**Cockroach control backpacks for neuroscience teaching**

**Who needs it and why**
- Schools and science clubs want to show how nerves carry signals. A pulse on one antenna makes a live cockroach turn the other way.
- Each set holds two backpacks with electrodes for two insects: a steering backpack, and a firmware backpack for students who write their own code.
- Volume: 3,000 sets a year.

**The insect**
- Discoid cockroach: about 50 mm long and 3 g, with a front shield about 17 mm wide.
- Electrodes stay in both antennae and the thorax. The backpack comes off by hand between lessons.

**Size and mass, with battery**
- Either backpack: at most 50 mm long and 30 mm wide, measured off the insect.
- Steering backpack: at most 8 mm high and 5.5 g.
- Firmware backpack: at most 7 g.

**Function**
- Control from an ordinary phone 5 m away.
- Pulses of 3 V nominal to either antenna, with no steady current into the insect.
- Visible sign of which side is pulsed.
- 12 hours' running on one battery.
- Steering backpack: adjustable pulse strength, and waking from sleep by a fingertip.
- Firmware backpack: accepts the laboratory debugger's ten-way ribbon cable, 2 x 5 contacts at 1.27 mm pitch.

**Handling**
- Dry classroom use.
- Students change the battery without a tool, and may push it in with 20 N.
- A 0.75 m fall from a desk must not throw the battery out.
- A battery put in upside down must not damage the circuit.

---

**What a 3 g animal leaves us**

Mass governs. The steering backpack may weigh 5.5 g, already more than the insect, and a phone-compatible radio and a battery take much of that. The other loads come from hands: a 20 N push on the battery, a desk fall, and plugging and unplugging.

The phone requirement points to Bluetooth Low Energy. A ready-made module of 17.6 x 11.8 mm brings its own antenna and weighs about 0.6 g. Laying out a radio ourselves would save little mass and add radio tuning to a run of 3,000 sets.

**Choosing the cell**

Running current is estimated at 7 to 10 mA. A CR1632 holds 130 mAh, so 130 / 10 gives 13 hours. A CR1620 holds about 75 mAh and stops after 7.5 hours. A CR2032 lasts longer but weighs about 1.2 g more, which would take the steering backpack to about 5.95 g. The CR1632, at 16 x 3.2 mm and 1.8 g, fits between them.

Its 3 V is also the pulse voltage, so no converter is needed. A 100 µF capacitor helps with radio bursts: 25 mA for 1 ms would lower it by 0.25 V even without the cell.

**Stacking radio over cell**

In line, the header, cell and module need 10.4 + 16 + 17.6 = 44 mm before any clearance, and the module hangs further behind the plug. Side by side, the 21.7 mm wide cell retainer and the module need 33.5 mm, over the width limit. I put the module on top at the tail and the cell underneath, overlapping it. The steering backpack is then 41.8 mm long over its pins and 26 mm wide; the firmware one is 41.6 by 26 mm.

The boards need their full width only where the retainer's tabs pass through. Ahead of that they narrow to 22 and 21.6 mm, and at the tail to 16 and 15.6 mm.

**Two boards for two ways of loading code**

An upright debugger header stands 5.5 mm above its board. On the steering backpack it would give 3.8 + 0.8 + 5.5 = 10.1 mm, over the limit. That board, the red one, instead has six flat pads and three guide holes for a spring-pin cable. Its height is 3.8 mm of retainer, 0.8 mm of board and 1.9 mm of module: 6.5 mm.

The purple firmware board carries the 2 x 5 header. A cable is pushed on and pulled off it repeatedly, so its FR4 is 1.6 mm thick. That is eight times as stiff as 0.8 mm for about 1 g more.

Both are two-layer boards, ordered in panels so that a machine can place the parts. Panels need break points. On the purple board these leave three shallow drilled bites at the nose and at each ear.

**A plug that leaves the electrodes alone**

Wires soldered to the board would be pulled whenever it came off. A three-way socket glued to the front shield keeps the electrodes undisturbed. It measures 8 x 8.5 x 2.5 mm, well inside the 17 mm shield. The board carries a right-angle header with 0.64 mm square pins at 2.54 mm pitch, so it slides on from behind and lies low over the wings.

As fitted, 4.8 mm of pin sits in the socket on the red board and 5.7 mm on the purple. The red backpack weighs about 0.047 N. With its centre of mass roughly 20 mm behind the socket's mouth, it puts about 1 N·mm on the plug, or a couple of about 0.2 N over 4.8 mm. Friction is estimated at 2.7 N for the three contacts, so no latch is fitted.

**Holding a 16 mm cell under the board**

Stock retainers of this width take a 20 mm cell and would leave ours loose. I make one from 0.2 mm hard spring steel. Two sprung fingers press the cell's minus face against bare ground copper and serve as the plus contact. The force is estimated at 3 N, or 1.9 N on the thinnest 2.9 mm cell.

Side guides leave 0.2 mm each side. Two stops in a vee locate the front, with about 8.9 mm of rim open between them for a fingernail. A catch behind the cell stands 0.7 mm over its face. A 20 N push puts 20 / (2 cos 45°) = 14.1 N on each stop. At the top of a flap, 2.1 mm above the middle of the plate, that bends a 3.6 x 0.2 mm root to about 1,240 MPa. This is close to yield for hard strip and is the retainer's weakest point.

Both backpacks use the same retainer, so 6,000 a year share one small progressive die. Nickel plating lets the tabs be soldered, and baking follows to prevent embrittlement.

**From radio pin to antenna**

Each pulse output reaches its antenna through a series capacitor, which blocks steady current. The middle pin is the return from the thorax. On the red board a dual digital potentiometer sets the strength of each side. Green lamps on top show the pulsed side; blue ones under the red board's edges show the radio link.

A transistor guards the circuit against a reversed cell. The red board's side-push button sits under the rounded left shoulder, 0.55 mm proud, where the edge falls away from a fingertip.

Three insulated silver wires, 0.14 mm over the coating, leave each socket. Two run forward to the antennae. The third goes back beside the socket and through the gap between shield and wings. Their slack is folded on the socket under hot melt, which also covers the solder tails. The boards need no seal in a dry classroom.

**Order of building and service**

Modules and small parts are reflowed in the panel, then the boards are broken out. The retainer goes in from below and is soldered from above, followed by the header. Two of the red board's guide holes open above the cell, so its firmware is loaded before the cell goes in. The purple board takes its cell first, because only the debugger's sensing contact is wired to its supply.

The user glues the socket to the insect, fits the wires, caps them and plugs the board in. In service only the cell is replaced. Pulling the plug or the cell stops the pulses.

**Check against the brief**

*Size:* met, at 41.8 x 26 x 6.5 mm for the steering backpack and 41.6 x 26 mm for the firmware one, against limits of 50 x 30 mm and, for steering, 8 mm of height.

*Mass:* met on estimates. Steering: 1.8 cell + 1.0 board + 0.6 module + 0.6 retainer + 0.5 other parts = 4.5 g, or about 4.75 g with copper, against 5.5 g. Firmware: about 5.6 g, and under 6 g with copper, against 7 g. First articles must be weighed. Both still outweigh the insect, so walking time needs watching.

*Volume:* the processes suit 3,000 sets; not costed.

*Running time:* 13 hours by calculation; to be tested, since a cell this small gives less than its rated capacity at 10 mA, and bursts reduce it further. At 10 mA, 12 hours would take 120 of the 130 mAh, so the firmware must first cut the mean current.

*Pulses, strength setting and pulse lamps:* met with a fresh cell, and steady current is blocked throughout; to be tested on a part-used one. Pulses weaken and lamps dim as the cell runs down, and the potentiometer is specified only from 2.7 V, so a type specified down to the cell's end voltage must be chosen.

*Phone at 5 m:* to be tested. The catch ends about 1.3 mm short of the antenna in plan on the red board, but just reaches under it on the purple one, whose retainer must move forward if the range falls short.

*Removal by hand, wake button and debugger cable:* met: the plug pulls off at an estimated 2.7 N, the button stands 0.55 mm proud for a 0.2 mm stroke, and the purple header is 2 x 5 at 1.27 mm. Within the pins' play the retainer may rest on the wings.

*20 N push:* to be tested, for the stop roots. 1,240 MPa leaves them no margin, and a skewed push loads one stop more, so they must be widened or braced before release.

*Desk fall:* not met for a fall on the tail. The cell brings 0.0018 x 9.81 x 0.75 = 13 mJ; a catch that lets go at 5 to 7 N within about 1.4 mm of travel absorbs at most 10 mJ, and less with a thin cell, so a fall on the tail may throw the cell out. The catch needs a self-closing lock that keeps it from yielding; its strength has to be worked out, within the 0.75 g and 1.5 mm of height that the steering backpack has left, and it must add no metal under the antenna. A fall on the nose lands on the stops, whose hold has to be worked out too.

*Battery change without a tool:* to be tested, since a fingernail must push the cell over the catch with an estimated 5 to 7 N. The price is a holder that is not child-proof, so small children must be kept away from it. A swallowed cell can burn a child's gullet within hours, so the catch's lock must open only while one hand holds it and the other moves the cell.

*Reversed battery:* met for the circuit. The cell itself can still be shorted if its rim touches the retainer; this stays open until the stops, guides and catch are insulated there.

The model that follows still shows the battery holder without its lock, stronger stops and insulation. Neither backpack should go to schools until these have been added and the holder has been tried in falls, under the 20 N push and against small hands.

design.py (build123d, millimetres) builds the pieces and their assembly, and ends with product, the parts list, where each made piece names the folder of its shop programs. Its other words: bodies: what moves as one, the first standing still; joins: how the copies of a body hold; joints: a tree, each at 0 in the pose drawn; flexible: thin and springy; stops: copies that meet at the end of a range; cables: drawn only; order: each copy with the way it comes from, and how far; show: about six seconds of the product at work; prop: only held or worked on; bends: pressed aside as the other moves; yearly: how many are made in a year; spec: the ratings, loads, sizes and flows of such a product. Part 1 of 2:

FILE: design.py
"""RoboRoach: the purple v1.0 and the red v1.1 Bluetooth backpack, each plugged into the electrode set of its cockroach."""

import functools
import math

from build123d import *


ON_PLANE = (Align.CENTER, Align.CENTER, Align.MIN)
UNDER_PLANE = (Align.CENTER, Align.CENTER, Align.MAX)

# ---------------------------------------------------------------- boards
# A backpack's origin is the middle header hole on the board's underside; +y runs to the tail, +x to the insect's left.
# An outline is given by the corners of its left half: x, y, radius.
RED_THICK = 0.8
RED_OUTLINE = [(11, -2.2, 7), (11, 9.2, 2.5), (13, 11.7, 4), (13, 17.8, 5.5), (8, 22.8, 4.5), (8, 31.8, 5)]
RED_TAB_Y = 14.7
PURPLE_THICK = 1.6
PURPLE_OUTLINE = [(10.8, -1.6, 2), (10.8, 12, 1), (13, 13, 1.5), (13, 20, 2), (7.8, 20.8, 2.5), (7.8, 31.6, 4.5)]
PURPLE_TAB_Y = 16.2
DARK_PURPLE = "#38203f"
HEADER_HOLE = 1.0
TAB_HOLE = 1.7
TAB_SPAN = 21.1
TAB_PAD = (3.1, 5.6)
HEADER_PAD = 1.8
# Tag-Connect TC2030 programming footprint: three guide holes round six pads.
TAG_AT = (-2.45, 8.2)
GUIDE_HOLE = 1.0
GUIDE_HOLES = [(0, -2.54), (-1.016, 2.54), (1.016, 2.54)]
# The open vias: those that carry a signal or the supply, and those that tie the two ground planes together.
VIA_RING, VIA_HOLE = 0.8, 0.4
RED_VIAS = {"reset": (-8.8, 7.8), "link lamp": (-6.9, 7.4), "buffer": (-4.9, 3.4), "programmer": (-0.6, 7.1), "right pulse": (4.1, 6.7), "left pulse": (6.1, 6.7),
            "buffer return": (-4.5, 8.6), "chip return": (0.8, 4.8), "return": (3.1, 3.5), "lamp return": (4.3, -1.2), "right plane": (-7.3, 17.3), "left plane": (7.3, 17.3)}
PURPLE_VIAS = {"reset": (-7.8, 7.3), "buffer": (4.7, 3.6), "data": (7.5, 11.7), "clock": (8.4, 10.5), "buffer return": (-7.6, 10.7), "header return": (-3.7, 12.0),
               **{f"plane {k}": at for k, at in enumerate([(-6.4, 13.9), (3.2, 12.0), (6.4, 12.1), (6.4, 8.9), (8.3, 13.8), (7.7, 18.4)])}}
# The purple board was broken out of its panel along rows of drilled holes, at the nose and at each ear.
BREAK_HOLE, BREAK_PITCH, BREAK_DEPTH, BREAK_HOLES = 1.0, 1.0, 0.15, 3

MINUS_PAD, MINUS_BARE = 6.4, 14.0  # the ground copper is bare under all of the cell's minus face, so that no solder mask holds it off
# Parts that the placing machine sets: x, y, turn. Of a pair, the left one is given.
RED_PARTS = {"side lamp": (6.95, 1.3, 43), "front resistor": (8.6, 5.6, 90), "rear resistor": (8.1, 10.0, 90), "jumper": (2.0, 7.8, 90)}
PURPLE_PARTS = {"side lamp": (9.3, 4.8, -90), "side resistor": (6.8, 4.5, 90), "blocking capacitor": (7.0, 0, 180), "bypass": (-6.45, 10.1, -90)}
CELL_CLEAR = 0.9  # from the cell's can to the courtyard of any part underneath
RED_UNDER = {"potentiometer": (2.2, 3.9, 0), "link lamp": (9.9, 7.6, 90), "blocking capacitor": (5.6, 0.15, 180), "buffer": (-5.3, 3.6, 90), "bypass": (7.1, 2.9, -90),
             "pull-up": (-2.95, 3.0, 90), "polarity guard": (-8.4, 3.7, 180)}
PURPLE_UNDER = {"buffer": (6.6, 0.6, 0), "polarity guard": (7.9, 3.6, 0)}

# ---------------------------------------------------------------- radio module, BlueRadios BR-LE4.0-S2A
MODULE_Y = 22.8
CARRIER = (11.8, 17.6, 0.6)
MODULE_PITCH = 1.0
MODULE_SIDE_PADS, MODULE_FRONT_PADS = 10, 11
MODULE_FIRST_PAD_Y = 1.9
CASTELLATION = 0.5
PAD_JOINT = (0.6, 0.5, 0.1)  # solder at each edge pad: how far it runs out, its height, its toe
SHIELD = (11.0, 11.6, 1.3)
SHIELD_Y = -2.6
SHIELD_CORNER, SHIELD_CORNER_R, SHIELD_EDGE, SHIELD_FOOT, SHIELD_NOTCH = 1.5, 0.8, 0.3, 0.25, (1.4, 0.45)
SHIELD_VENT, SHIELD_VENT_Z = (1.5, 0.45), 0.5  # a slit in each cut corner: width, height
SHIELD_WALL = 0.15
PACKAGE_R = 0.1
ANTENNA = (8.0, 3.0, 1.0)
ANTENNA_AT = (-0.2, 6.7)
ANTENNA_END, ANTENNA_FILLET = 0.3, (0.8, 0.2)
ANTENNA_CERAMIC = ANTENNA[0] - 2 * ANTENNA_END
RADIO_CHIP, RADIO_CHIP_AT = (6.0, 6.0, 0.9), (-1.3, -3.6)  # CC2540 in QFN-40
FAST_CRYSTAL, FAST_CRYSTAL_AT = (2.5, 3.2, 0.7), (3.6, -4.4)  # 32 MHz
SLOW_CRYSTAL, SLOW_CRYSTAL_AT = (3.2, 1.5, 0.8), (-2.4, 1.2)  # 32.768 kHz
BALUN, BALUN_AT = (2.0, 1.25, 0.7), (2.4, 1.0)

# ---------------------------------------------------------------- cell and retainer
CELL_D, CELL_H = 16.0, 3.2  # CR1632 to IEC 60086
CELL_MINUS_D, CELL_MINUS_H, CELL_EDGE = 13.6, 0.3, 0.3
CELL_PLAY, GUIDE_PLAY = 0.1, 0.2  # to the stops and to each guide
CELL_SETBACK = 0.9  # from the tabs to the cell's centre, so that its can stays well clear of the parts ahead of it
CELL_TRAVEL = 26
# Stock retainers of this width take a 20 mm cell and would not seat the 16 mm one, so this one is made.
STRIP = 0.2  # hard spring steel
BEND_R, LEAF_R, NEUTRAL_LINE = 4 * STRIP, 6 * STRIP, 0.5  # fingers and catch are bent along the strip's grain, and so more gently
RETAINER_DEPTH = 3.8
WALL_LENGTH = 10.0
TAB_W, TAB_H, TAB_ROOT_R, TAB_TIP_R = 1.5, 2.2, 0.1, 0.5
TAB_SPREAD = 0.2  # each tab stands toward the outer side of its hole, so that the pair locates the retainer within 0.1
PLATE_HALF = 9.4  # the lobes end short of the walls' bends
PLATE_REAR = 10.0
LOBE_INNER, LOBE_R = 3.6, 2.8
LOBE_INNER_R, NOTCH_Y, NOTCH_R = 2.0, 7.5, 0.4
CORNER_R = 0.2
# Two stops in a vee and two side guides seat the cell. Between the stops its rim lies open, for a nail or a toothpick to push it out
STOP_W, STOP_ANGLE, GUIDE_W, FLAP_H = 3.6, 45, 2.4, 2.2
SLOT, RELIEF = 0.5, 0.4
ROOT_SLOT, ROOT_R = 0.8, 0.35  # wider and rounder beside the loaded roots of fingers and stops
# The fingers and the plate give 0.8 mm between them, and press with 3 N; with 1.9 N on the thinnest cell, 2.9 mm.
FINGER_W, FINGER_ROOT_Y, FINGER_TIP = 2.6, 3.0, 0.8
FINGER_RISE, FINGER_DROP, FINGER_FREE = 5, 12, 10  # degrees up, down again, and of preload
CATCH_W, CATCH_BITE, CATCH_PLAY, CATCH_TIP = 5.2, 0.7, 0.1, 1.3  # width, height over the cell's face, play, length of the lead-in
CATCH_RISE, CATCH_DROP = 45, 30  # degrees of the holding face and of the lead-in

# ---------------------------------------------------------------- plug: 2.54 mm header and socket, 0.64 mm square pins
PITCH = 2.54
WAYS = (-PITCH, 0, PITCH)
PIN = 0.64
PIN_TAIL, PIN_MATING, PIN_POINT, PIN_BEND = 2.2, 6.0, 0.18, 0.3
HEADER_SETBACK, HEADER_NOTCH = 1.5, 0.35
HEADER_FRONT = HEADER_SETBACK + PITCH
SOCKET = (8.0, 8.5, 2.5)
SOCKET_MOUTH, SOCKET_LEAD_IN, SOCKET_FACE = 0.8, 0.4, 0.9
SOCKET_ROOM = (2.0, 0.9)
SOCKET_GROOVE = 0.25
CONTACT_THICK = 0.3
# One tine of the fork, from its barb round its tip to the root of the slot: x, y, radius. The pin springs the tines apart
CONTACT_TINE = [(1.0, -6.9, 0), (0.95, -6.4, 0), (0.7, -1.1, 0), (0.55, -1.1, 0), (0.2, -2.2, 0.5), (0.4, -3.7, 0), (0.4, -6.9, 0.35)]
SOCKET_TAIL = (0.6, 3.0)
RED_PLUG_GAP, PURPLE_PLUG_GAP = 1.2, 0.3
PLUG_TRAVEL = 24  # the pins are free after 6 mm; the rest draws the board back off the wings

# ---------------------------------------------------------------- wake button, Omron B3U-3000P, under the red board's left edge
BUTTON_TURN, BUTTON_PROUD = -13, 0.55  # it faces out of the round shoulder, where the edge falls away from a fingertip
BUTTON = (2.5, 3.0, 1.2)
BUTTON_LEADS, BUTTON_CORNER = (1.4, 4.0, 0.15), 0.15
PLUNGER, PLUNGER_R, PLUNGER_PLAY = (0.7, 1.7, 0.7), 0.3, 0.06
BUTTON_TRAVEL = 0.2
SHOULDER_X, SHOULDER_Y, SHOULDER_R = RED_OUTLINE[0]
BUTTON_AT = tuple(Vector(SHOULDER_X - SHOULDER_R, SHOULDER_Y + SHOULDER_R) + Vector(SHOULDER_R + BUTTON_PROUD - BUTTON[0] / 2 - PLUNGER[0], 0).rotate(Axis.Z, BUTTON_TURN))[:2]

# ---------------------------------------------------------------- programming header of the purple board, 2 x 5 at 1.27 mm
DEBUG_Y = 6.6
DEBUG_PITCH, DEBUG_ROWS = 1.27, 5
DEBUG_BODY, DEBUG_STANDOFF, DEBUG_CORNER = (3.4, 6.35, 2.0), 0.5, 0.2
DEBUG_PIN, DEBUG_PIN_H, DEBUG_FOOT, DEBUG_BEND, DEBUG_POINT = 0.4, 5.5, 2.4, 0.1, 0.1

# ---------------------------------------------------------------- hand-soldered joints: height, width, length
TAB_JOINT = [(0, *TAB_PAD), (0.25, 2.5, 4.8), (0.6, 1.3, 2.7), (1.2, 0.7, 1.8)]
TAB_JOINT_DEPTH = 0.6
PIN_JOINT_H, PIN_JOINT_TOP, PIN_JOINT_R = 0.8, 1.1, 1.2

# ---------------------------------------------------------------- electrode set
# Its origin is the middle of the socket's mouth. Rows of a rounded body: y, middle x, half width, z of top, widest line and bottom.
WIRE_D = 0.14
# The return wire dips through the gap between the pronotum and the wings, and enters the thorax off centre, under the left wing
WING_GAP, THORAX_SITE = (1.1, 1.8, -3.8), (1.6, 3.0, -5.2)
GLUE_BED = [(-SOCKET[2] / 2, 8.4, 7.2), (-2.6, 9.8, 7.4), (-5.0, 13.2, 8.2)]  # z, width, length
GLUE_BED_Y, GLUE_BED_R = -4.4, 1.5
# The dome cap is two drops of glue with a crease between them: a round one on the socket, and one over its tails.
DOME_CAP = [(-0.3, 0.8, 1.2, 1.8, 1.4, 1.1), (-0.9, 0.8, 2.8, 2.3, 1.2, 0.6), (-2.2, 0.9, 4.4, 2.7, 1.0, 0), (-4.0, 0.9, 5.3, 2.9, 0.9, -0.5), (-6.0, 0.8, 5.6, 2.9, 0.8, -0.8),
            (-8.0, 0.6, 5.3, 2.6, 0.8, -0.9), (-9.6, 0.6, 4.1, 2.1, 0.6, -0.9), (-10.6, 0.6, 2.5, 1.3, 0.3, -0.7), (-11.0, 0.6, 1.0, 0.5, 0.1, -0.3)]
DOME_FRONT = [(-8.8, 0.6, 2.4, 0.6, -0.4, -1.4), (-9.4, 0.6, 3.7, 1.2, -0.5, -2.2), (-10.4, 0.7, 4.1, 1.6, -0.6, -2.9), (-11.5, 0.7, 4.1, 1.5, -0.9, -3.3),
              (-13.0, 0.7, 3.7, 0.7, -1.4, -3.4), (-13.9, 0.8, 2.6, -0.4, -1.8, -3.0), (-14.3, 0.9, 1.1, -1.4, -2.0, -2.5)]
ROUGH_CAP = [(-0.3, 1.0, 1.6, 2.3, 1.8, 1.3), (-0.9, 0.7, 3.8, 2.9, 1.9, 1.0), (-2.2, 0.6, 5.0, 3.3, 2.0, 0.7), (-4.0, 0.6, 4.9, 3.4, 2.0, 0.6),
             (-6.0, 0.2, 4.0, 3.3, 1.9, 0.5), (-8.0, 0.2, 4.0, 3.3, 1.5, -0.2), (-9.8, 0.4, 4.1, 3.2, 0.9, -1.6), (-11.5, 0.3, 3.9, 2.8, 0.2, -2.9),
             (-13.0, -0.2, 3.6, 2.2, -0.4, -3.3), (-14.2, -0.6, 2.7, 1.2, -0.8, -2.7), (-14.8, -0.8, 1.1, -0.2, -1.0, -1.7)]

# ---------------------------------------------------------------- the insect, Blaberus discoidalis, in the frame of its socket
PRONOTUM = [(1.4, 0, 1.5, -3.3, -3.6, -3.9), (0.8, 0, 4.2, -2.7, -4.3, -4.8), (-0.8, 0, 6.6, -2.2, -5.3, -5.9), (-3.0, 0, 8.2, -2.0, -6.0, -6.6), (-5.2, 0, 8.7, -2.1, -6.2, -6.8),
            (-7.4, 0, 8.1, -2.7, -6.2, -6.8), (-9.2, 0, 6.5, -3.6, -6.1, -6.7), (-10.5, 0, 4.1, -4.7, -6.0, -6.5), (-11.1, 0, 1.5, -5.6, -6.0, -6.3)]
TRUNK = [(-8.0, 0, 1.6, -7.0, -8.4, -9.6), (-5.5, 0, 4.0, -5.8, -8.4, -11.0), (-2.0, 0, 5.2, -5.4, -8.8, -11.2), (2.5, 0, 7.3, -4.7, -9.0, -11.4), (8, 0, 9.0, -4.6, -9.3, -11.5),
         (15, 0, 10.2, -4.8, -9.6, -11.7), (22, 0, 10.8, -5.3, -10.1, -11.9), (28, 0, 10.2, -6.1, -10.2, -11.8), (33, 0, 7.6, -6.9, -10.0, -11.5), (36.5, 0, 4.4, -8.3, -10.0, -11.1), (38, 0, 1.4, -9.5, -10.1, -10.5)]
HEAD, HEAD_AT = (3.4, 2.3, 2.6), (0, -9.1, -8.6)
# Slender parts are chains of x, y, z, radius.
ANTENNA_STUB = [(1.6, -10.4, -8.2, 0.45), (3.0, -11.7, -8.1, 0.32), (4.2, -11.3, -7.6, 0.28)]
PALP = [(1.8, -8.6, -10.2, 0.35), (4.2, -7.6, -10.2, 0.25), (5.8, -8.2, -10.6, 0.2)]
CERCUS = [(7.0, 30.5, -10.4, 0.7), (9.8, 32.2, -10.6, 0.5), (11.8, 34.2, -10.7, 0.2)]
# Rows of the left wing: y, inner edge x and z, outer edge x and z, camber.
WING = [(-3.3, 6.3, -7.9, 7.8, -8.7, 0.1), (-2.4, 5.2, -7.2, 9.3, -8.9, 0.5), (0, 3.4, -5.3, 10.7, -9, 1.1), (3, 0.9, -3.8, 11.6, -9, 1.6), (8, 0.1, -3.5, 12.4, -9, 1.8),
        (15, 0.1, -3.6, 12.7, -9, 1.8), (23, 0.1, -4.1, 11.9, -9, 1.6), (31, 0.1, -5.2, 10.7, -9, 1.3), (37, 0.3, -6.3, 9.6, -9, 0.9), (41, 1.3, -7.3, 8.3, -8.9, 0.55),
        (43, 2.7, -7.9, 7.0, -8.8, 0.25), (43.7, 4.1, -8.3, 5.6, -8.6, 0.05)]
WING_THICK, WING_VEINS, WING_SWELL = 0.35, 8, 0.06
LONG_WING, SHORT_WING = 1.07, 0.96  # the left wings of the pale and of the dark insect, against their right ones
HIPS = {"fore": (3.0, -4.5, -11.2), "middle": (3.6, 2.0, -11.7), "hind": (4.0, 11.0, -12.0)}
COXA_R, FEMUR_R, KNEE_R, ANKLE_R, TARSUS_R, TOE_R = 1.5, 1.15, 0.62, 0.5, 0.36, 0.25
KNUCKLE, HIP_PLAY = 1.15, 0.03
SPINE, SPINE_PITCH = (0.16, 1.6), 1.7
STRIDE = 12

PALE_STAND, PALE_SOCKET, PALE_SKEW = (-20.4, -17.2, 34), (16.5, -3, 20), 0
DARK_STAND, DARK_SOCKET, DARK_SKEW = (20.2, -5.9, -19), (16.8, 7, -7), 6.5
PALE_LEGS = {"right fore": [(-9.8, -8.0, 7.0), (-11.8, -9.7, 2.8), (-18.0, -10.4)], "right middle": [(-10.6, -1.0, 6.8), (-16.7, 4.0, 2.6), (-21.8, 9.2)],
             "right hind": [(-17.9, 8.3, 7.0), (-23.3, 18.8, 2.5), (-23.5, 28.0)], "left fore": [(2.8, -5.6, 2.8), (6.5, -7.0, 1.6), (10.5, -7.0)],
             "left middle": [(4.2, 1.2, 1.6), (10.0, 3.5, 1.2), (14.0, 6.5)], "left hind": [(4.6, 8.6, 1.1), (13.0, 12.5, 0.9), (17.0, 19.0)]}
DARK_LEGS = {"right fore": [(-5.4, -4.7, 4.4), (-6.9, -6.6, 2.3), (-9.2, -10.9)], "right middle": [(-8.0, 0.3, 4.1), (-13.8, 6.4, 1.8), (-19.7, 9.8)],
             "right hind": [(-10.5, 17.0, 4.4), (-12.3, 30.0, 1.8), (-14.3, 37.2)], "left fore": [(7.8, -0.8, 4.8), (7.0, -3.0, 1.8), (5.3, -6.0)],
             "left middle": [(9.2, 4.0, 5.4), (10.0, 10.5, 2.0), (10.3, 15.0)], "left hind": [(9.5, 16.0, 5.6), (9.0, 28.0, 2.0), (7.5, 35.0)]}


# ================================================================ helpers
def both_halves(half):
    return half + [(-x, y, r) for x, y, r in reversed(half)]


def rounded(corners):
    """A face from corners (x, y, radius)."""
    with BuildSketch(mode=Mode.PRIVATE) as face:
        Polygon(*[c[:2] for c in corners], align=None)
        for x, y, r in corners:
            if r:
                fillet(face.vertices().sort_by_distance((x, y, 0))[0], r)
    return face.sketch


def rounded_body(rows):
    """A smooth solid along y through egg-shaped sections."""
    turns = [math.radians(a) for a in range(0, 360, 30)]
    rings = [[(x + half * math.cos(t), y, mid + (top - mid if t < math.pi else mid - low) * math.sin(t)) for t in turns] for y, x, half, top, mid, low in rows]
    return Solid.make_loft([Wire(Edge.make_spline([Vector(p) for p in ring], periodic=True, parameters=list(range(len(turns) + 1)))) for ring in rings])


def taper(start, end, r0, r1):
    way = Vector(end) - Vector(start)
    return Solid.make_cone(r0, r1, way.length, Plane(start, z_dir=way))


def chain(points, side=1):
    """Tapered rods from point to point, with a knuckle at each but the first."""
    at = [Vector(side * x, y, z) for x, y, z, _ in points]
    radii = [p[3] for p in points]
    return [*map(taper, at, at[1:], radii, radii[1:]), *(Pos(p) * Solid.make_sphere(KNUCKLE * r) for p, r in zip(at[1:], radii[1:]))]


def block(size):
    """A small package on z = 0."""
    with BuildPart() as part:
        with BuildSketch():
            RectangleRounded(*size[:2], PACKAGE_R)
        extrude(amount=size[2])
    return part.part


# ================================================================ boards
def board(shape, thick, tab_y, vias, guide_holes=()):
    with BuildPart() as part:
        with BuildSketch():
            add(shape)
        extrude(amount=thick)
        with Locations(*[(x, 0) for x in WAYS]):
            Hole(HEADER_HOLE / 2)
        with Locations((-TAB_SPAN / 2, tab_y), (TAB_SPAN / 2, tab_y)):
            Hole(TAB_HOLE / 2)
        with Locations(*vias.values()):
            Hole(VIA_HOLE / 2)
        for x, y in guide_holes:
            with Locations((TAG_AT[0] + x, TAG_AT[1] + y)):
                Hole(GUIDE_HOLE / 2)
    return part.part


def make_red_board():
    return board(rounded(both_halves(RED_OUTLINE)), RED_THICK, RED_TAB_Y, RED_VIAS, GUIDE_HOLES)


def make_purple_board():
    plan, off = rounded(both_halves(PURPLE_OUTLINE)), BREAK_HOLE / 2 - BREAK_DEPTH
    size = plan.bounding_box()
    with BuildSketch() as broken:
        add(plan)
        with Locations((0, size.min.Y - off)), GridLocations(BREAK_PITCH, 0, BREAK_HOLES, 1):
            Circle(BREAK_HOLE / 2, mode=Mode.SUBTRACT)
        with Locations((0, PURPLE_TAB_Y)), GridLocations(size.size.X + 2 * off, BREAK_PITCH, 2, BREAK_HOLES):
            Circle(BREAK_HOLE / 2, mode=Mode.SUBTRACT)
    return board(broken.sketch, PURPLE_THICK, PURPLE_TAB_Y, PURPLE_VIAS)


# ================================================================ cell retainer, plate down, about the middle between its tabs
WALL_INSIDE = TAB_SPAN / 2 + TAB_SPREAD - STRIP / 2
OUTER_R = BEND_R + STRIP
GUIDE_ROOT = CELL_D / 2 + GUIDE_PLAY + OUTER_R
STOP_ROOT = CELL_D / 2 + CELL_PLAY * math.cos(math.radians(STOP_ANGLE)) - BEND_R
FINGER_HALF = SLOT / 2 + FINGER_W
CELL_LIFT = RETAINER_DEPTH - CELL_H - STRIP


def allowance(degrees, radius):
    """The flat length of a bend."""
    return math.radians(abs(degrees)) * (radius + NEUTRAL_LINE * STRIP)


def crest(height, rise, drop, tip):
    """A leaf that rises to a crest so high over the plate and drops again: each bend's degrees and the straight after it."""
    slope = math.radians(rise)
    return [(rise, (height - (2 * LEAF_R + STRIP) * (1 - math.cos(slope))) / math.sin(slope)), (-rise - drop, tip)]


def flat_length(bends):
    return sum(allowance(degrees, LEAF_R) + straight for degrees, straight in bends)


FINGER = crest(CELL_LIFT, FINGER_RISE, FINGER_DROP, FINGER_TIP)
CATCH = crest(CELL_LIFT + CATCH_BITE, CATCH_RISE, CATCH_DROP, CATCH_TIP)
CATCH_ROOT_Y = (CELL_SETBACK + CELL_D / 2 + CATCH_PLAY - CELL_LIFT / math.tan(math.radians(CATCH_RISE))
                - (LEAF_R + CELL_EDGE) * math.tan(math.radians(CATCH_RISE / 2)))
FLAP_FLAT = allowance(90, BEND_R) + FLAP_H - OUTER_R


def on_stop(out, across):
    """A point of the plate, out from the cell's centre toward the left stop, and across toward the wall."""
    at = Vector(across, -out).rotate(Axis.Z, STOP_ANGLE)
    return at.X, at.Y + CELL_SETBACK


def plate_outline(wall_end, stop_end, catch_end, tab=()):
    """The left half of the plate, with its stop, its wall and its catch laid flat as far as given."""
    r, half, foot = CORNER_R if tab else 0, STOP_W / 2, STOP_ROOT - RELIEF
    x, y = on_stop(foot, half + ROOT_SLOT)
    return [(*on_stop(foot, -half), ROOT_R), (*on_stop(stop_end, -half), r), (*on_stop(stop_end, half), r), (*on_stop(foot, half), ROOT_R), (x, y, ROOT_R),
            (x + (y + WALL_LENGTH / 2) * math.tan(math.radians(STOP_ANGLE)), -WALL_LENGTH / 2, CORNER_R),
            (wall_end, -WALL_LENGTH / 2, r), *tab, (wall_end, WALL_LENGTH / 2, r), (PLATE_HALF, WALL_LENGTH / 2, CORNER_R),
            (PLATE_HALF, PLATE_REAR, LOBE_R), (LOBE_INNER, PLATE_REAR, LOBE_INNER_R), (LOBE_INNER, NOTCH_Y, NOTCH_R), (CATCH_W / 2, NOTCH_Y, NOTCH_R), (CATCH_W / 2, catch_end, r)]


def guide_slot(side):
    """The U-shaped slot that frees a side guide."""
    root, tip, half = GUIDE_ROOT + RELIEF, GUIDE_ROOT - FLAP_FLAT, GUIDE_W / 2
    corners = [(root, half, CORNER_R), (root, half + SLOT, CORNER_R), (tip - SLOT, half + SLOT, SLOT), (tip - SLOT, -half - SLOT, SLOT),
               (root, -half - SLOT, CORNER_R), (root, -half, CORNER_R), (tip, -half, CORNER_R), (tip, half, CORNER_R)]
    return [(side * x, y + CELL_SETBACK, r) for x, y, r in corners][::side]


def finger_slot():
    """The W-shaped slot that frees the two spring fingers."""
    root, tip = FINGER_ROOT_Y + RELIEF, FINGER_ROOT_Y - flat_length(FINGER)
    return both_halves([(FINGER_HALF + ROOT_SLOT, tip - SLOT, SLOT), (FINGER_HALF + ROOT_SLOT, root, ROOT_R), (FINGER_HALF, root, ROOT_R),
                        (FINGER_HALF, tip, CORNER_R), (SLOT / 2, tip, CORNER_R), (SLOT / 2, root, CORNER_R)])


def flap(outline, width):
    """A square bend that starts at the origin toward +x, and the flap that it turns up; outline: one half, across and up."""
    face = rounded(both_halves([(width / 2, OUTER_R, 0), *outline]))
    with BuildPart() as part:
        with BuildSketch(Plane.XZ):
            with Locations((0, OUTER_R)):
                Circle(OUTER_R)
                Circle(BEND_R, mode=Mode.SUBTRACT)
            Rectangle(OUTER_R, OUTER_R, align=Align.MIN, mode=Mode.INTERSECT)
        extrude(amount=width / 2, both=True)
        with BuildSketch(Plane.YZ.offset(BEND_R)):
            add(face)
        extrude(amount=STRIP)
    return part.part


def leaf(bends, width):
    """A spring leaf as it stands with the cell in place; it starts at the origin toward +x."""
    with BuildPart() as part:
        with BuildSketch(Plane.XZ):
            with BuildLine():
                end, heading = (0, STRIP / 2), (1, 0)
                for degrees, straight in bends:
                    arc = JernArc(end, heading, LEAF_R + STRIP / 2, degrees)
                    run = PolarLine(arc @ 1, straight, direction=arc % 1)
                    end, heading = run @ 1, run % 1
            trace(line_width=STRIP)
        extrude(amount=width / 2, both=True)
        fillet(part.faces().sort_by(Axis.X)[-1].edges().sort_by(SortBy.LENGTH)[:2], CORNER_R)
    return part.part


def make_cell_retainer():
    plate = rounded(both_halves(plate_outline(WALL_INSIDE - BEND_R, STOP_ROOT, CATCH_ROOT_Y)))
    slots = [rounded(s) for s in (guide_slot(1), guide_slot(-1), finger_slot())]
    wall = flap([(WALL_LENGTH / 2, RETAINER_DEPTH, CORNER_R), (TAB_W / 2, RETAINER_DEPTH, TAB_ROOT_R), (TAB_W / 2, RETAINER_DEPTH + TAB_H, TAB_TIP_R)], WALL_LENGTH)
    guide, stop = (flap([(width / 2, FLAP_H, CORNER_R)], width) for width in (GUIDE_W, STOP_W))
    finger, catch = leaf(FINGER, FINGER_W), leaf(CATCH, CATCH_W)
    with BuildPart() as part:
        with BuildSketch():
            add(plate)
            add(slots, mode=Mode.SUBTRACT)
            with Locations((0, CELL_SETBACK)), PolarLocations(GUIDE_ROOT, 2):
                Rectangle(FLAP_FLAT + SLOT / 2, GUIDE_W + SLOT, align=(Align.MAX, Align.CENTER), mode=Mode.SUBTRACT)
            with Locations((0, FINGER_ROOT_Y)):
                Rectangle(2 * FINGER_HALF + SLOT, flat_length(FINGER) + SLOT / 2, align=(Align.CENTER, Align.MAX), mode=Mode.SUBTRACT)
        extrude(amount=STRIP)
        with PolarLocations(WALL_INSIDE - BEND_R, 2):
            add(wall)
        with Locations((0, CELL_SETBACK)):
            with PolarLocations(GUIDE_ROOT, 2):
                add(guide, rotation=(0, 0, 180))
            with PolarLocations(STOP_ROOT, 2, -90 - STOP_ANGLE, 2 * STOP_ANGLE, endpoint=True):
                add(stop)
        with Locations((0, FINGER_ROOT_Y)), GridLocations(FINGER_W + SLOT, 0, 2, 1):
            add(finger, rotation=(0, 0, -90))
        with Locations((0, CATCH_ROOT_Y)):
            add(catch, rotation=(0, 0, 90))
    return part.part


def make_coin_cell():
    """Its minus face is at z = 0, against the board."""
    with BuildPart() as part:
        with Locations((0, 0, -CELL_MINUS_H)):
            Cylinder(CELL_D / 2, CELL_H - CELL_MINUS_H, align=UNDER_PLANE)
        fillet(part.edges().filter_by(GeomType.CIRCLE), CELL_EDGE)
        Cylinder(CELL_MINUS_D / 2, CELL_MINUS_H, align=UNDER_PLANE)
        chamfer(part.edges().group_by(Axis.Z)[-1], CELL_MINUS_H / 2)
    return part.part


# ================================================================ radio module
MODULE_PADS = ([(-CARRIER[0] / 2, MODULE_FIRST_PAD_Y - k * MODULE_PITCH) for k in range(MODULE_SIDE_PADS)]
               + [((k - MODULE_FRONT_PADS // 2) * MODULE_PITCH, -CARRIER[1] / 2) for k in range(MODULE_FRONT_PADS)]
               + [(CARRIER[0] / 2, MODULE_FIRST_PAD_Y - k * MODULE_PITCH) for k in reversed(range(MODULE_SIDE_PADS))])


PAD_PLACES = [Pos(x, y) * Rot(0, 0, -90 if y == -CARRIER[1] / 2 else 0 if x > 0 else 180) for x, y in MODULE_PADS]


def make_module_carrier():
    with BuildPart() as part:
        Box(*CARRIER, align=ON_PLANE)
        with Locations(*MODULE_PADS):
            Hole(CASTELLATION / 2)
    return part.part


def make_pad_joint():
    """Solder in one of the module's half holes, which runs out onto its pad toward +x."""
    reach, height, toe = PAD_JOINT
    with BuildPart() as part:
        with BuildSketch():
            with Locations(((reach - CASTELLATION / 2) / 2, 0)):
                SlotOverall(reach + CASTELLATION / 2, CASTELLATION)
        extrude(amount=height)
        with BuildSketch(Plane.XZ):
            Polygon((0, height), (reach, toe), (2 * reach, toe), (2 * reach, height), align=None)
        extrude(amount=CASTELLATION, both=True, mode=Mode.SUBTRACT)
    return part.part


def shield_plan(grow):
    with BuildSketch(mode=Mode.PRIVATE) as plan:
        Rectangle(SHIELD[0] + 2 * grow, SHIELD[1] + 2 * grow)
        chamfer(plan.vertices(), SHIELD_CORNER + (2 - math.sqrt(2)) * grow)
        fillet(plan.vertices(), SHIELD_CORNER_R + grow)
    return plan.sketch


def make_module_shield():
    outside, foot, inside = shield_plan(0), shield_plan(SHIELD_FOOT), shield_plan(-SHIELD_WALL)
    with BuildPart() as room:
        extrude(inside, SHIELD[2] - SHIELD_WALL)
        fillet(room.edges().group_by(Axis.Z)[-1], SHIELD_EDGE - SHIELD_WALL)
    with BuildPart() as part:
        extrude(outside, SHIELD[2])
        fillet(part.edges().group_by(Axis.Z)[-1], SHIELD_EDGE)
        extrude(foot, SHIELD_WALL)
        add(room.part, mode=Mode.SUBTRACT)
        with Locations((0, -SHIELD[1] / 2)):
            Box(SHIELD_NOTCH[0], 4 * SHIELD_FOOT, SHIELD_NOTCH[1], align=ON_PLANE, mode=Mode.SUBTRACT)
        for x, y in ((1, 1), (-1, 1), (-1, -1), (1, -1)):
            with Locations(Pos(x * (SHIELD[0] - SHIELD_CORNER) / 2, y * (SHIELD[1] - SHIELD_CORNER) / 2, SHIELD_VENT_Z) * Rot(0, 0, -45 * x * y)):
                Box(SHIELD_VENT[0], 4 * SHIELD_WALL, SHIELD_VENT[1], align=ON_PLANE, mode=Mode.SUBTRACT)
    return part.part


def make_chip_antenna():
    return block((ANTENNA_CERAMIC, *ANTENNA[1:]))


def make_antenna_terminal():
    """The plated end of the antenna with its fillet of solder, which runs out toward +x."""
    with BuildPart() as part:
        with BuildSketch(Plane.XZ):
            Polygon((0, 0), (ANTENNA_FILLET[0], 0), ANTENNA_FILLET, (ANTENNA_END, ANTENNA[2]), (0, ANTENNA[2]), align=None)
        extrude(amount=ANTENNA[1] / 2, both=True)
    return part.part


def make_radio_chip():
    return block(RADIO_CHIP)


def make_fast_crystal():
    return block(FAST_CRYSTAL)


def make_slow_crystal():
    return block(SLOW_CRYSTAL)


def make_balun():
    return block(BALUN)


# ================================================================ headers, button and joints
def make_header_body():
    """About the pins' axis, at its front face."""
    with BuildSketch() as way_plan:
        Rectangle(PITCH, PITCH)
        chamfer(way_plan.vertices(), HEADER_NOTCH)
    with BuildPart() as part:
        with BuildSketch(), Locations(*[(x, PITCH / 2) for x in WAYS]):
            add(way_plan.sketch)
        extrude(amount=PITCH / 2, both=True)
        with Locations(*[(x, PITCH / 2) for x in WAYS]):
            Box(PIN, PITCH, PIN, mode=Mode.SUBTRACT)
    return part.part


def make_header_pin():
    """About its hole in the board."""
    tip, low, high = -HEADER_FRONT - PIN_MATING, -(PITCH + PIN) / 2, -(PITCH - PIN) / 2
    side = rounded([(tip, low, 0), (PIN / 2, low, PIN_BEND + PIN), (PIN / 2, PIN_TAIL, 0), (-PIN / 2, PIN_TAIL, 0), (-PIN / 2, high, PIN_BEND), (tip, high, 0)])
    with BuildPart() as part:
        with BuildSketch(Plane.YZ):
            add(side)
        extrude(amount=PIN / 2, both=True)
        chamfer(part.edges().group_by(Axis.Y)[0] + part.edges().group_by(Axis.Z)[-1], PIN_POINT)
    return part.part


DEBUG_PLACES = [Pos(side * DEBUG_PITCH / 2, (k - DEBUG_ROWS // 2) * DEBUG_PITCH) * Rot(0, 0, 90 - 90 * side) for k in range(DEBUG_ROWS) for side in (-1, 1)]


def make_debug_body():
    with BuildPart() as part:
        with Locations((0, 0, DEBUG_STANDOFF)):
            Box(*DEBUG_BODY, align=ON_PLANE)
        chamfer(part.edges().filter_by(Axis.Z), DEBUG_CORNER)
        with Locations(*DEBUG_PLACES):
            Box(DEBUG_PIN, DEBUG_PIN, DEBUG_PIN_H, align=ON_PLANE, mode=Mode.SUBTRACT)
    return part.part


def make_debug_pin():
    half = DEBUG_PIN / 2
    side = rounded([(-half, 0, DEBUG_PIN + DEBUG_BEND), (DEBUG_FOOT, 0, 0), (DEBUG_FOOT, DEBUG_PIN, 0), (half, DEBUG_PIN, DEBUG_BEND), (half, DEBUG_PIN_H, 0), (-half, DEBUG_PIN_H, 0)])
    with BuildPart() as part:
        with BuildSketch(Plane.XZ):
            add(side)
        extrude(amount=half, both=True)
        chamfer(part.edges().group_by(Axis.Z)[-1], DEBUG_POINT)
    return part.part


def make_button_case():
    """It hangs under z = 0 and faces +x."""
    with BuildPart() as part:
        Box(*BUTTON, align=UNDER_PLANE)
        chamfer(part.edges().filter_by(Axis.Z), BUTTON_CORNER)
        Box(*BUTTON_LEADS, align=UNDER_PLANE)
        with Locations((BUTTON[0] / 2, 0, -BUTTON[2] / 2)):
            Box(2 * (PLUNGER[0] + BUTTON_TRAVEL), PLUNGER[1] + PLUNGER_PLAY, PLUNGER[2] + PLUNGER_PLAY, mode=Mode.SUBTRACT)
    return part.part


def make_button_plunger():
    with BuildPart() as part:
        with Locations((BUTTON[0] / 2, 0, -BUTTON[2] / 2)):
            Box(2 * PLUNGER[0], *PLUNGER[1:])
        fillet(part.edges().filter_by(Axis.Z).group_by(Axis.X)[-1], PLUNGER_R)
    return part.part


def make_tab_joint():
    """Solder on the oval pad and in the hole, about the board's top; it climbs the tab, which stands toward +x."""
    with BuildPart() as part:
        for z, width, length in TAB_JOINT:
            with BuildSketch(Plane((TAB_SPREAD * z / TAB_JOINT[-1][0], 0, z))):
                SlotOverall(length, width, rotation=90)
        loft()
        Cylinder(TAB_HOLE / 2, TAB_JOINT_DEPTH, align=UNDER_PLANE)
        with Locations((TAB_SPREAD, 0)):
            Box(STRIP, TAB_W, 2 * TAB_H, mode=Mode.SUBTRACT)
    return part.part


def make_pin_joint():
    with BuildPart() as part:
        with BuildSketch(Plane.XZ):
            with BuildLine():
                Polyline((PIN_JOINT_TOP / 2, PIN_JOINT_H), (0, PIN_JOINT_H), (0, 0), (HEADER_PAD / 2, 0))
                RadiusArc((HEADER_PAD / 2, 0), (PIN_JOINT_TOP / 2, PIN_JOINT_H), -PIN_JOINT_R)
            make_face()
        revolve(axis=Axis.Z)
        Box(PIN, PIN, 2 * PIN_TAIL, mode=Mode.SUBTRACT)
    return part.part


# ================================================================ electrode set
def make_socket_body():
    with BuildPart() as part:
        Box(*SOCKET, align=(Align.CENTER, Align.MAX, Align.CENTER))
        with BuildSketch(Plane.XZ):
            with GridLocations(PITCH, SOCKET[2], 2, 2):
                RegularPolygon(SOCKET_GROOVE, 4)
        extrude(amount=SOCKET[1], mode=Mode.SUBTRACT)
        with BuildSketch(Plane.XZ.offset(SOCKET_FACE)), GridLocations(PITCH, 0, 3, 1):
            Rectangle(*SOCKET_ROOM)
        extrude(amount=SOCKET[1], mode=Mode.SUBTRACT)
        with BuildSketch(Plane.XZ), GridLocations(PITCH, 0, 3, 1):
            Rectangle(SOCKET_MOUTH, SOCKET_MOUTH)
        extrude(amount=SOCKET_FACE, mode=Mode.SUBTRACT)
        chamfer([e for w in part.faces().sort_by(Axis.Y)[-1].inner_wires() for e in w.edges()], SOCKET_LEAD_IN)
    return part.part


def make_socket_contact():
    """A tuning-fork contact with its solder tail, about the socket's mouth."""
    tail = [(SOCKET_TAIL[0] / 2, -SOCKET[1] - SOCKET_TAIL[1], CORNER_R), (SOCKET_TAIL[0] / 2, -SOCKET[1], 0), (SOCKET_ROOM[0] / 2, -SOCKET[1], 0)]
    fork = rounded(both_halves(tail + CONTACT_TINE))
    with BuildPart() as part:
        extrude(fork, CONTACT_THICK / 2, both=True)
    return part.part


def make_glue_bed():
    shield = make_pronotum()
    with BuildPart() as part:
        for z, width, length in GLUE_BED:
            with BuildSketch(Plane((0, GLUE_BED_Y, z))):
                RectangleRounded(width, length, GLUE_BED_R)
        loft()
        add(shield, mode=Mode.SUBTRACT)
    return part.part


def cap(*drops):
    """Hot melt pressed over the socket, its tails and the folded wires."""
    with BuildPart() as part:
        for rows in drops:
            add(rounded_body(rows))
        with Locations((0, 0, SOCKET[2] / 2)):
            Box(SOCKET[0], SOCKET[1], 2 * SOCKET[2], align=(Align.CENTER, Align.MAX, Align.MAX), mode=Mode.SUBTRACT)
        with Locations(*[(x, -SOCKET[1]) for x in WAYS]):
            Box(*SOCKET_TAIL, CONTACT_THICK, align=(Align.CENTER, Align.MAX, Align.CENTER), mode=Mode.SUBTRACT)
    return part.part


def make_dome_cap():
    return cap(DOME_CAP, DOME_FRONT)


def make_rough_cap():
    return cap(ROUGH_CAP)


# ================================================================ the insect
@functools.cache
def make_pronotum():
    with BuildPart() as part:
        add(rounded_body(PRONOTUM))
    return part.part


@functools.cache
def make_left_wing(reach=1):
    """A cambered leaf whose top swells between the veins; reach stretches it toward the tail."""
    with BuildPart() as part:
        for y, x0, z0, x1, z1, camber in WING:
            with BuildSketch(Plane.XZ.offset(-y * reach)):
                with BuildLine():
                    under = SagittaArc((x0, z0 - WING_THICK), (x1, z1 - WING_THICK), camber)
                    veins = [under @ (k / WING_VEINS) + Vector(0, WING_THICK) for k in range(WING_VEINS + 1)]
                    for start, end in zip(veins, veins[1:]):
                        SagittaArc(start, end, WING_SWELL * (end - start).length)
                    Line(under @ 0, veins[0])
                    Line(under @ 1, veins[-1])
                make_face()
        loft()
    return part.part


@functools.cache
def make_right_wing():
    return mirror(make_left_wing(), Plane.YZ)


def make_trunk():
    shield = make_pronotum()
    with BuildPart() as part:
        add(rounded_body(TRUNK))
        add(Pos(HEAD_AT) * Solid.make_sphere(1).transform_geometry(Matrix([[HEAD[0], 0, 0, 0], [0, HEAD[1], 0, 0], [0, 0, HEAD[2], 0]])))
        for points in (ANTENNA_STUB, PALP, CERCUS):
            add(chain(points, 1) + chain(points, -1))
        add(shield, mode=Mode.SUBTRACT)
        with Locations(*[(side * x, y, z) for x, y, z in HIPS.values() for side in (-1, 1)]):
            Sphere(COXA_R + HIP_PLAY, mode=Mode.SUBTRACT)
    return part.part


def make_leg(knee, ankle, toe):
    """Coxa, femur, spiny tibia and tarsus, about the hip."""
    shin = ankle - knee
    across = shin.cross(Vector(0, 0, 1)).normalized()
    spines = round(shin.length / SPINE_PITCH)
    with BuildPart() as part:
        Sphere(COXA_R)
        add(chain([(0, 0, 0, FEMUR_R), (*knee, KNEE_R), (*ankle, ANKLE_R)]))
        add(chain([(*ankle, TARSUS_R), (*toe, TOE_R)]))
        for k in range(1, spines):
            for side in (-1, 1):
                root = knee + shin * (k + 0.3 + 0.2 * side) / spines
                add(taper(root, root + (across * side + shin.normalized() * 0.7).normalized() * SPINE[1], 2 * SPINE[0], SPINE[0] / 4))
    return part.part


# ================================================================ where everything stands
class Rig:
    """The frames of one insect with its electrode set and backpack."""

    def __init__(self, stand, socket, skew, legs, gap, thick, tab_y):
        self.stand = Pos(*stand[:2]) * Rot(0, 0, stand[2])
        self.socket = self.stand * Pos(0, 0, socket[0]) * Rot(*socket[1:], 0)
        self.insect = self.socket * Pos(0, GLUE_BED_Y) * Rot(0, 0, skew) * Pos(0, -GLUE_BED_Y)
        self.header = self.socket * Pos(0, gap)
        self.board = self.header * Pos(0, HEADER_FRONT, PITCH / 2)
        self.top = self.board * Pos(0, 0, thick)
        self.cell = self.board * Pos(0, tab_y + CELL_SETBACK)
        self.retainer = self.board * Pos(0, tab_y, -RETAINER_DEPTH)
        self.tabs = [self.top * Pos(0, tab_y) * Rot(0, 0, turn) * Pos(TAB_SPAN / 2, 0) for turn in (180, 0)]
        self.module = self.top * Pos(0, MODULE_Y)
        self.carrier = self.module * Pos(0, 0, CARRIER[2])
        self.antenna_ends = [self.carrier * Pos(*ANTENNA_AT) * Rot(0, 0, a) * Pos(ANTENNA_CERAMIC / 2, 0) for a in (0, 180)]
        self.legs, self.gap = legs, gap

    def hip(self, name):
        side, pair = name.split()
        x, y, z = HIPS[pair]
        return (self.insect * Pos(x if side == "left" else -x, y, z)).position

    def leg(self, name):
        knee, ankle, toe = self.legs[name]
        return Pos(self.hip(name)) * make_leg(*((self.stand * Pos(*p)).position - self.hip(name) for p in (knee, ankle, (*toe, KNUCKLE * TOE_R))))


def point(frame, *at):
    return list((frame * Pos(*at)).position)


def way(frame, *to):
    return list(((frame * Pos(*to)).position - frame.position).normalized())

PURPLE = Rig(PALE_STAND, PALE_SOCKET, PALE_SKEW, PALE_LEGS, PURPLE_PLUG_GAP, PURPLE_THICK, PURPLE_TAB_Y)
RED = Rig(DARK_STAND, DARK_SOCKET, DARK_SKEW, DARK_LEGS, RED_PLUG_GAP, RED_THICK, RED_TAB_Y)
RIGS = (RED, PURPLE)
BUTTON_PLACE = RED.board * Pos(*BUTTON_AT) * Rot(0, 0, BUTTON_TURN)

if __name__ == "__main__":
    retainer, cell, tab_joint, pin_joint, pad_joint = make_cell_retainer(), make_coin_cell(), make_tab_joint(), make_pin_joint(), make_pad_joint()
    carrier, shield, antenna, terminal = make_module_carrier(), make_module_shield(), make_chip_antenna(), make_antenna_terminal()
    chip, fast_crystal, slow_crystal, balun = make_radio_chip(), make_fast_crystal(), make_slow_crystal(), make_balun()
    header, pin, debug_pin = make_header_body(), make_header_pin(), make_debug_pin()
    socket, contact, glue, trunk = make_socket_body(), make_socket_contact(), make_glue_bed(), make_trunk()
    assembly = Compound(children=[
        RED.board * make_red_board(),  # Red board-1
        PURPLE.board * make_purple_board(),  # Purple board-1
        *[rig.retainer * retainer for rig in RIGS],  # Cell retainer
        *[rig.cell * cell for rig in RIGS],  # Coin cell
        *[place * tab_joint for rig in RIGS for place in rig.tabs],  # Tab joint
        *[rig.module * carrier for rig in RIGS],  # Module carrier
        *[rig.module * place * pad_joint for rig in RIGS for place in PAD_PLACES],  # Pad joint
        *[rig.carrier * Pos(0, SHIELD_Y) * shield for rig in RIGS],  # Module shield
        *[rig.carrier * Pos(*ANTENNA_AT) * antenna for rig in RIGS],  # Chip antenna
        *[place * terminal for rig in RIGS for place in rig.antenna_ends],  # Antenna terminal
        *[rig.carrier * Pos(*RADIO_CHIP_AT) * chip for rig in RIGS],  # Radio chip
        *[rig.carrier * Pos(*FAST_CRYSTAL_AT) * fast_crystal for rig in RIGS],  # Fast crystal
        *[rig.carrier * Pos(*SLOW_CRYSTAL_AT) * slow_crystal for rig in RIGS],  # Slow crystal
        *[rig.carrier * Pos(*BALUN_AT) * balun for rig in RIGS],  # Balun
        *[rig.header * header for rig in RIGS],  # Header body
        *[rig.board * Pos(x, 0) * pin for rig in RIGS for x in WAYS],  # Header pin
        *[rig.top * Pos(x, 0) * pin_joint for rig in RIGS for x in WAYS],  # Pin joint
        BUTTON_PLACE * make_button_case(),  # Button case-1
        BUTTON_PLACE * make_button_plunger(),  # Button plunger-1
        PURPLE.top * Pos(0, DEBUG_Y) * make_debug_body(),  # Debug body-1
        *[PURPLE.top * Pos(0, DEBUG_Y) * place * debug_pin for place in DEBUG_PLACES],  # Debug pin
        *[rig.socket * socket for rig in RIGS],  # Socket body
        *[rig.socket * Pos(x, 0) * contact for rig in RIGS for x in WAYS],  # Socket contact
        *[rig.insect * glue for rig in RIGS],  # Glue bed
        RED.socket * make_dome_cap(),  # Dome cap-1
        PURPLE.socket * make_rough_cap(),  # Rough cap-1
        *[rig.insect * trunk for rig in RIGS],  # Insect trunk
        *[rig.insect * make_pronotum() for rig in RIGS],  # Insect pronotum
        RED.insect * make_left_wing(SHORT_WING),  # Dark left wing-1
        RED.insect * make_right_wing(),  # Dark right wing-1
        PURPLE.insect * make_left_wing(LONG_WING),  # Pale left wing-1
        PURPLE.insect * make_right_wing(),  # Pale right wing-1
        RED.leg("left fore"),  # Dark left fore leg-1
        RED.leg("left middle"),  # Dark left middle leg-1
        RED.leg("left hind"),  # Dark left hind leg-1
        RED.leg("right fore"),  # Dark right fore leg-1
        RED.leg("right middle"),  # Dark right middle leg-1
        RED.leg("right hind"),  # Dark right hind leg-1
        PURPLE.leg("left fore"),  # Pale left fore leg-1
        PURPLE.leg("left middle"),  # Pale left middle leg-1
        PURPLE.leg("left hind"),  # Pale left hind leg-1
        PURPLE.leg("right fore"),  # Pale right fore leg-1
        PURPLE.leg("right middle"),  # Pale right middle leg-1
        PURPLE.leg("right hind"),  # Pale right hind leg-1
    ])

# ================================================================ product
MODULE = "Bluetooth LE module BlueRadios BR-LE4.0-S2A, 3 V"
HEADER = "right-angle pin header 1 x 3, 2.54 mm, 3 A"
DEBUG = "surface-mount pin header 2 x 5, 1.27 mm"
SWITCH = "tactile switch Omron B3U-3000P, side push, 12 V 50 mA"
SOCKET_STRIP = "socket strip 1 x 3, 2.54 mm, 3 A"
SOLDER, HOT_MELT = "solder SAC305", "low-temperature hot-melt glue, EVA resin"
INSECT = "live cockroach, Blaberus discoidalis"
MODULE_PIECES = ("Module carrier", "Module shield", "Chip antenna", "Radio chip", "Fast crystal", "Slow crystal", "Balun")
TRIPOD = ("left fore", "right middle", "left hind")


def copies(piece, n, count):
    """The copies of a piece on the n-th backpack, which has count of them."""
    return [f"{piece}-{(n - 1) * count + k}" for k in range(1, count + 1)]


def wires(rig):
    """From each tail of the socket: folded on its top, then down to an antenna or, from the middle one, to the thorax."""
    tail, fold = -SOCKET[1] - SOCKET_TAIL[1], SOCKET[2] / 2 + WIRE_D
    on = lambda frame, at, to: ["insects", point(frame, *at), way(frame, *to)]
    runs = [[on(rig.socket, (side * PITCH, tail + 0.5, CONTACT_THICK / 2), (0, 1, 0.3)), on(rig.socket, (side * PITCH, -SOCKET[1], fold), (0, 1, 0)),
             on(rig.socket, (side * PITCH * 0.7, -4.5, fold), (-side, 0, 0)), on(rig.socket, (side * PITCH * 0.45, -SOCKET[1], fold), (0, -1, 0)),
             on(rig.socket, (side * PITCH * 0.6, tail - 1, -2), (side * 0.2, -0.1, -1)),
             on(rig.insect, (side * ANTENNA_STUB[-1][0], *ANTENNA_STUB[-1][1:3]), (0, 0.3, -1))] for side in (-1, 1)]
    runs.append([on(rig.socket, (0, tail + 0.5, CONTACT_THICK / 2), (0, 1, 0.3)), on(rig.socket, (0, -SOCKET[1], fold), (0, 1, 0)),
                 on(rig.socket, (2, -2.5, fold), (1, 0.3, 0)), on(rig.socket, (SOCKET[0] / 2, -1.9, fold), (1, 0.3, 0)),
                 on(rig.socket, (SOCKET[0] / 2 + 1, -1.2, 0), (0, 0.4, -1)), on(rig.insect, (3.8, 0.8, -2.2), (-1, 0.6, -0.5)),
                 on(rig.insect, WING_GAP, (-0.3, 0.3, -1)), on(rig.insect, THORAX_SITE, (0.6, 1, -0.6))])
    return [{"d": WIRE_D, "finish": "silver", "through": run} for run in runs]


def step(stride, pulsed):
    """The insects walk on alternating tripods, and turn away from the pulsed antenna by taking longer steps on its side."""
    return {f"{tone} {leg} hip": stride * (1 if leg in TRIPOD else -1) / (1 if leg.startswith(pulsed) else 3) for tone in ("dark", "pale") for leg in DARK_LEGS}


bodies, joins, joints, stops, order = {"insects": []}, [], [], [], []
for n, (rig, name, tone, lid) in enumerate(((RED, "red", "Dark", "Dome cap-1"), (PURPLE, "purple", "Pale", "Rough cap-1")), 1):
    pcb, clip, battery, strip, bed, pack = f"{name.title()} board-1", f"Cell retainer-{n}", f"Coin cell-{n}", f"Socket body-{n}", f"Glue bed-{n}", f"{name} backpack"
    module = [f"{piece}-{n}" for piece in MODULE_PIECES] + copies("Antenna terminal", n, 2)
    pins, forks, tab_joints, pin_joints = copies("Header pin", n, 3), copies("Socket contact", n, 3), copies("Tab joint", n, 2), copies("Pin joint", n, 3)
    pad_joints = copies("Pad joint", n, len(PAD_PLACES))
    legs = {leg: f"{tone} {leg} leg-1" for leg in rig.legs}
    up, down, back = way(rig.board, 0, 0, 1), way(rig.board, 0, 0, -1), way(rig.board, 0, 1, 0)
    if rig is RED:
        extra, soldered, extra_step = ["Button case-1"], ["Button case-1"], {"put": ["Button case-1", "Button plunger-1"], "from": down, "travel": 6}
    else:
        soldered = copies("Debug pin", 1, len(DEBUG_PLACES))
        extra = ["Debug body-1", *soldered]
        extra_step = {"put": extra, "from": up, "travel": 6}
    bodies[pack] = [pcb, clip, f"Header body-{n}", *module, *pins, *tab_joints, *pin_joints, *pad_joints, *extra]
    bodies[f"{name} cell"] = [battery]
    bodies.update({f"{tone.lower()} {leg} leg": [copy] for leg, copy in legs.items()})
    joins += [[copy, pcb, "solder"] for copy in (module[0], clip, *soldered, *tab_joints, *pin_joints, *pad_joints)]
    joins += [[joint, clip, "solder"] for joint in tab_joints] + [[pin, joint, "solder"] for pin, joint in zip(pins, pin_joints)]
    joins += [[bed, f"Insect pronotum-{n}", "glue"], [strip, bed, "glue"], [lid, strip, "glue"]]
    # The backpack hangs on its plug alone, by the forks' friction; within the pins' play its retainer may sink onto the wings.
    joints += [{"name": f"{name} plug", "type": "slide", "on": "insects", "moves": pack, "at": point(rig.header, 0, 0, 0), "axis": back,
                "range": [-rig.gap, PLUG_TRAVEL], "comes_out": True, "holds_by": [forks[1], pins[1]]},
               {"name": f"{name} cell", "type": "slide", "on": pack, "moves": f"{name} cell", "at": point(rig.cell, 0, 0, -CELL_H / 2), "axis": back,
                "range": [-CELL_PLAY, CELL_TRAVEL], "comes_out": True, "holds_by": [clip, battery]}]
    joints += [{"name": f"{tone.lower()} {leg} hip", "type": "hinge", "on": "insects", "moves": f"{tone.lower()} {leg} leg", "at": list(rig.hip(leg)),
                "axis": [0, 0, -1 if leg.startswith("left") else 1], "range": [-STRIDE, STRIDE], "holds_by": "load"} for leg in legs]
    stops += [{"joint": f"{name} plug", "at": -rig.gap, "between": [f"Header body-{n}", strip]}, {"joint": f"{name} cell", "at": -CELL_PLAY, "between": [battery, clip]}]
    # The module's solder is printed on as paste before the module is set down on it.
    order += [{"put": [f"Insect trunk-{n}", f"Insect pronotum-{n}", f"{tone} left wing-1", f"{tone} right wing-1", *legs.values()], "from": [0, 0, 1], "travel": 30},
              {"put": [bed], "in_place": "poured"},
              {"put": [strip, *forks], "from": up, "travel": 10},
              {"put": [lid], "in_place": "poured"},
              {"group": pack, "steps": [{"put": [pcb]}, {"put": pad_joints, "from": up, "travel": 3}, {"put": module, "from": up, "travel": 6}, extra_step,
                                        {"put": [clip], "from": down, "travel": 8}, {"put": tab_joints, "in_place": "poured"},
                                        {"put": [f"Header body-{n}", *pins], "from": down, "travel": 6}, {"put": pin_joints, "in_place": "poured"},
                                        {"put": [battery], "from": back, "travel": CELL_TRAVEL}]},
              {"put": [f"@{pack}"], "from": back, "travel": 50}]
bodies["button"] = ["Button plunger-1"]
joints.append({"name": "wake button", "type": "slide", "on": "red backpack", "moves": "button", "at": point(BUTTON_PLACE, BUTTON[0] / 2, 0, -BUTTON[2] / 2),
               "axis": way(BUTTON_PLACE, -1, 0, 0), "range": [0, BUTTON_TRAVEL], "holds_by": ["Button case-1", "Button plunger-1"]})

product = {
    "name": "RoboRoach cockroach backpacks",
    "yearly": 3000,
    "pieces": {
        "Red board": {"folder": "red_board", "material": "FR4", "finish": "#e0282c plastic"},
        "Purple board": {"folder": "purple_board", "material": "FR4", "finish": f"{DARK_PURPLE} plastic"},
        "Cell retainer": {"folder": "cell_retainer", "material": "spring steel", "finish": "nickel", "flexible": True},
        "Coin cell": {"bought": "lithium coin cell CR1632, 3 V 130 mAh", "finish": "stainless steel", "grams": 1.8},
        "Tab joint": {"bought": SOLDER, "finish": "tin", "grams": 0.055},
        "Pin joint": {"bought": SOLDER, "finish": "tin", "grams": 0.01},
        "Pad joint": {"bought": SOLDER, "finish": "tin", "grams": 0.001},
        "Module carrier": {"bought": MODULE, "finish": "#1c4468 paint", "grams": 0.23},
        "Module shield": {"bought": MODULE, "finish": "nickel", "grams": 0.2},
        "Chip antenna": {"bought": MODULE, "finish": "#f4f1dc plastic", "grams": 0.06},
        "Antenna terminal": {"bought": MODULE, "finish": "tin", "grams": 0.005},
        "Radio chip": {"bought": MODULE, "finish": "black plastic", "grams": 0.07},
        "Fast crystal": {"bought": MODULE, "finish": "nickel", "grams": 0.015},
        "Slow crystal": {"bought": MODULE, "finish": "nickel", "grams": 0.01},
        "Balun": {"bought": MODULE, "finish": "white plastic", "grams": 0.005},
        "Header body": {"bought": HEADER, "finish": "black plastic", "grams": 0.06},
        "Header pin": {"bought": HEADER, "finish": "tin", "material": "brass C260", "grams": 0.04},
        "Button case": {"bought": SWITCH, "finish": "black plastic", "grams": 0.02},
        "Button plunger": {"bought": SWITCH, "finish": "black plastic", "grams": 0.002},
        "Debug body": {"bought": DEBUG, "finish": "black plastic", "grams": 0.06},
        "Debug pin": {"bought": DEBUG, "finish": "gold", "material": "phosphor bronze", "grams": 0.01},
        "Socket body": {"bought": SOCKET_STRIP, "finish": "black plastic", "grams": 0.17},
        "Socket contact": {"bought": SOCKET_STRIP, "finish": "tin", "material": "phosphor bronze", "flexible": True, "grams": 0.02},
        "Glue bed": {"bought": "cyanoacrylate gel", "finish": "#26262a plastic", "grams": 0.09},
        "Dome cap": {"bought": HOT_MELT, "finish": "frosted clear", "grams": 0.24},
        "Rough cap": {"bought": HOT_MELT, "finish": "#d9cfcc plastic", "grams": 0.28},
        "Insect trunk": {"bought": INSECT, "prop": True, "finish": "#2a2024 plastic", "grams": 2.6},
        "Insect pronotum": {"bought": INSECT, "finish": "#c4a47e plastic", "grams": 0.1},
        **{f"{tone} {side} wing": {"bought": INSECT, "prop": True, "finish": f"{colour} plastic", "grams": 0.06}
           for tone, colour in (("Dark", "#54413c"), ("Pale", "#b98c68")) for side in ("left", "right")},
        **{f"{tone} {leg} leg": {"bought": INSECT, "finish": "#3c2830 plastic", "grams": 0.03} for tone in ("Dark", "Pale") for leg in DARK_LEGS},
    },
    "bodies": bodies,
    "joins": joins,
    "joints": joints,
    "stops": stops,
    "bends": [[f"Cell retainer-{n}", f"Coin cell-{n}"] for n in (1, 2)],  # the cell presses the catch aside on its way in and out
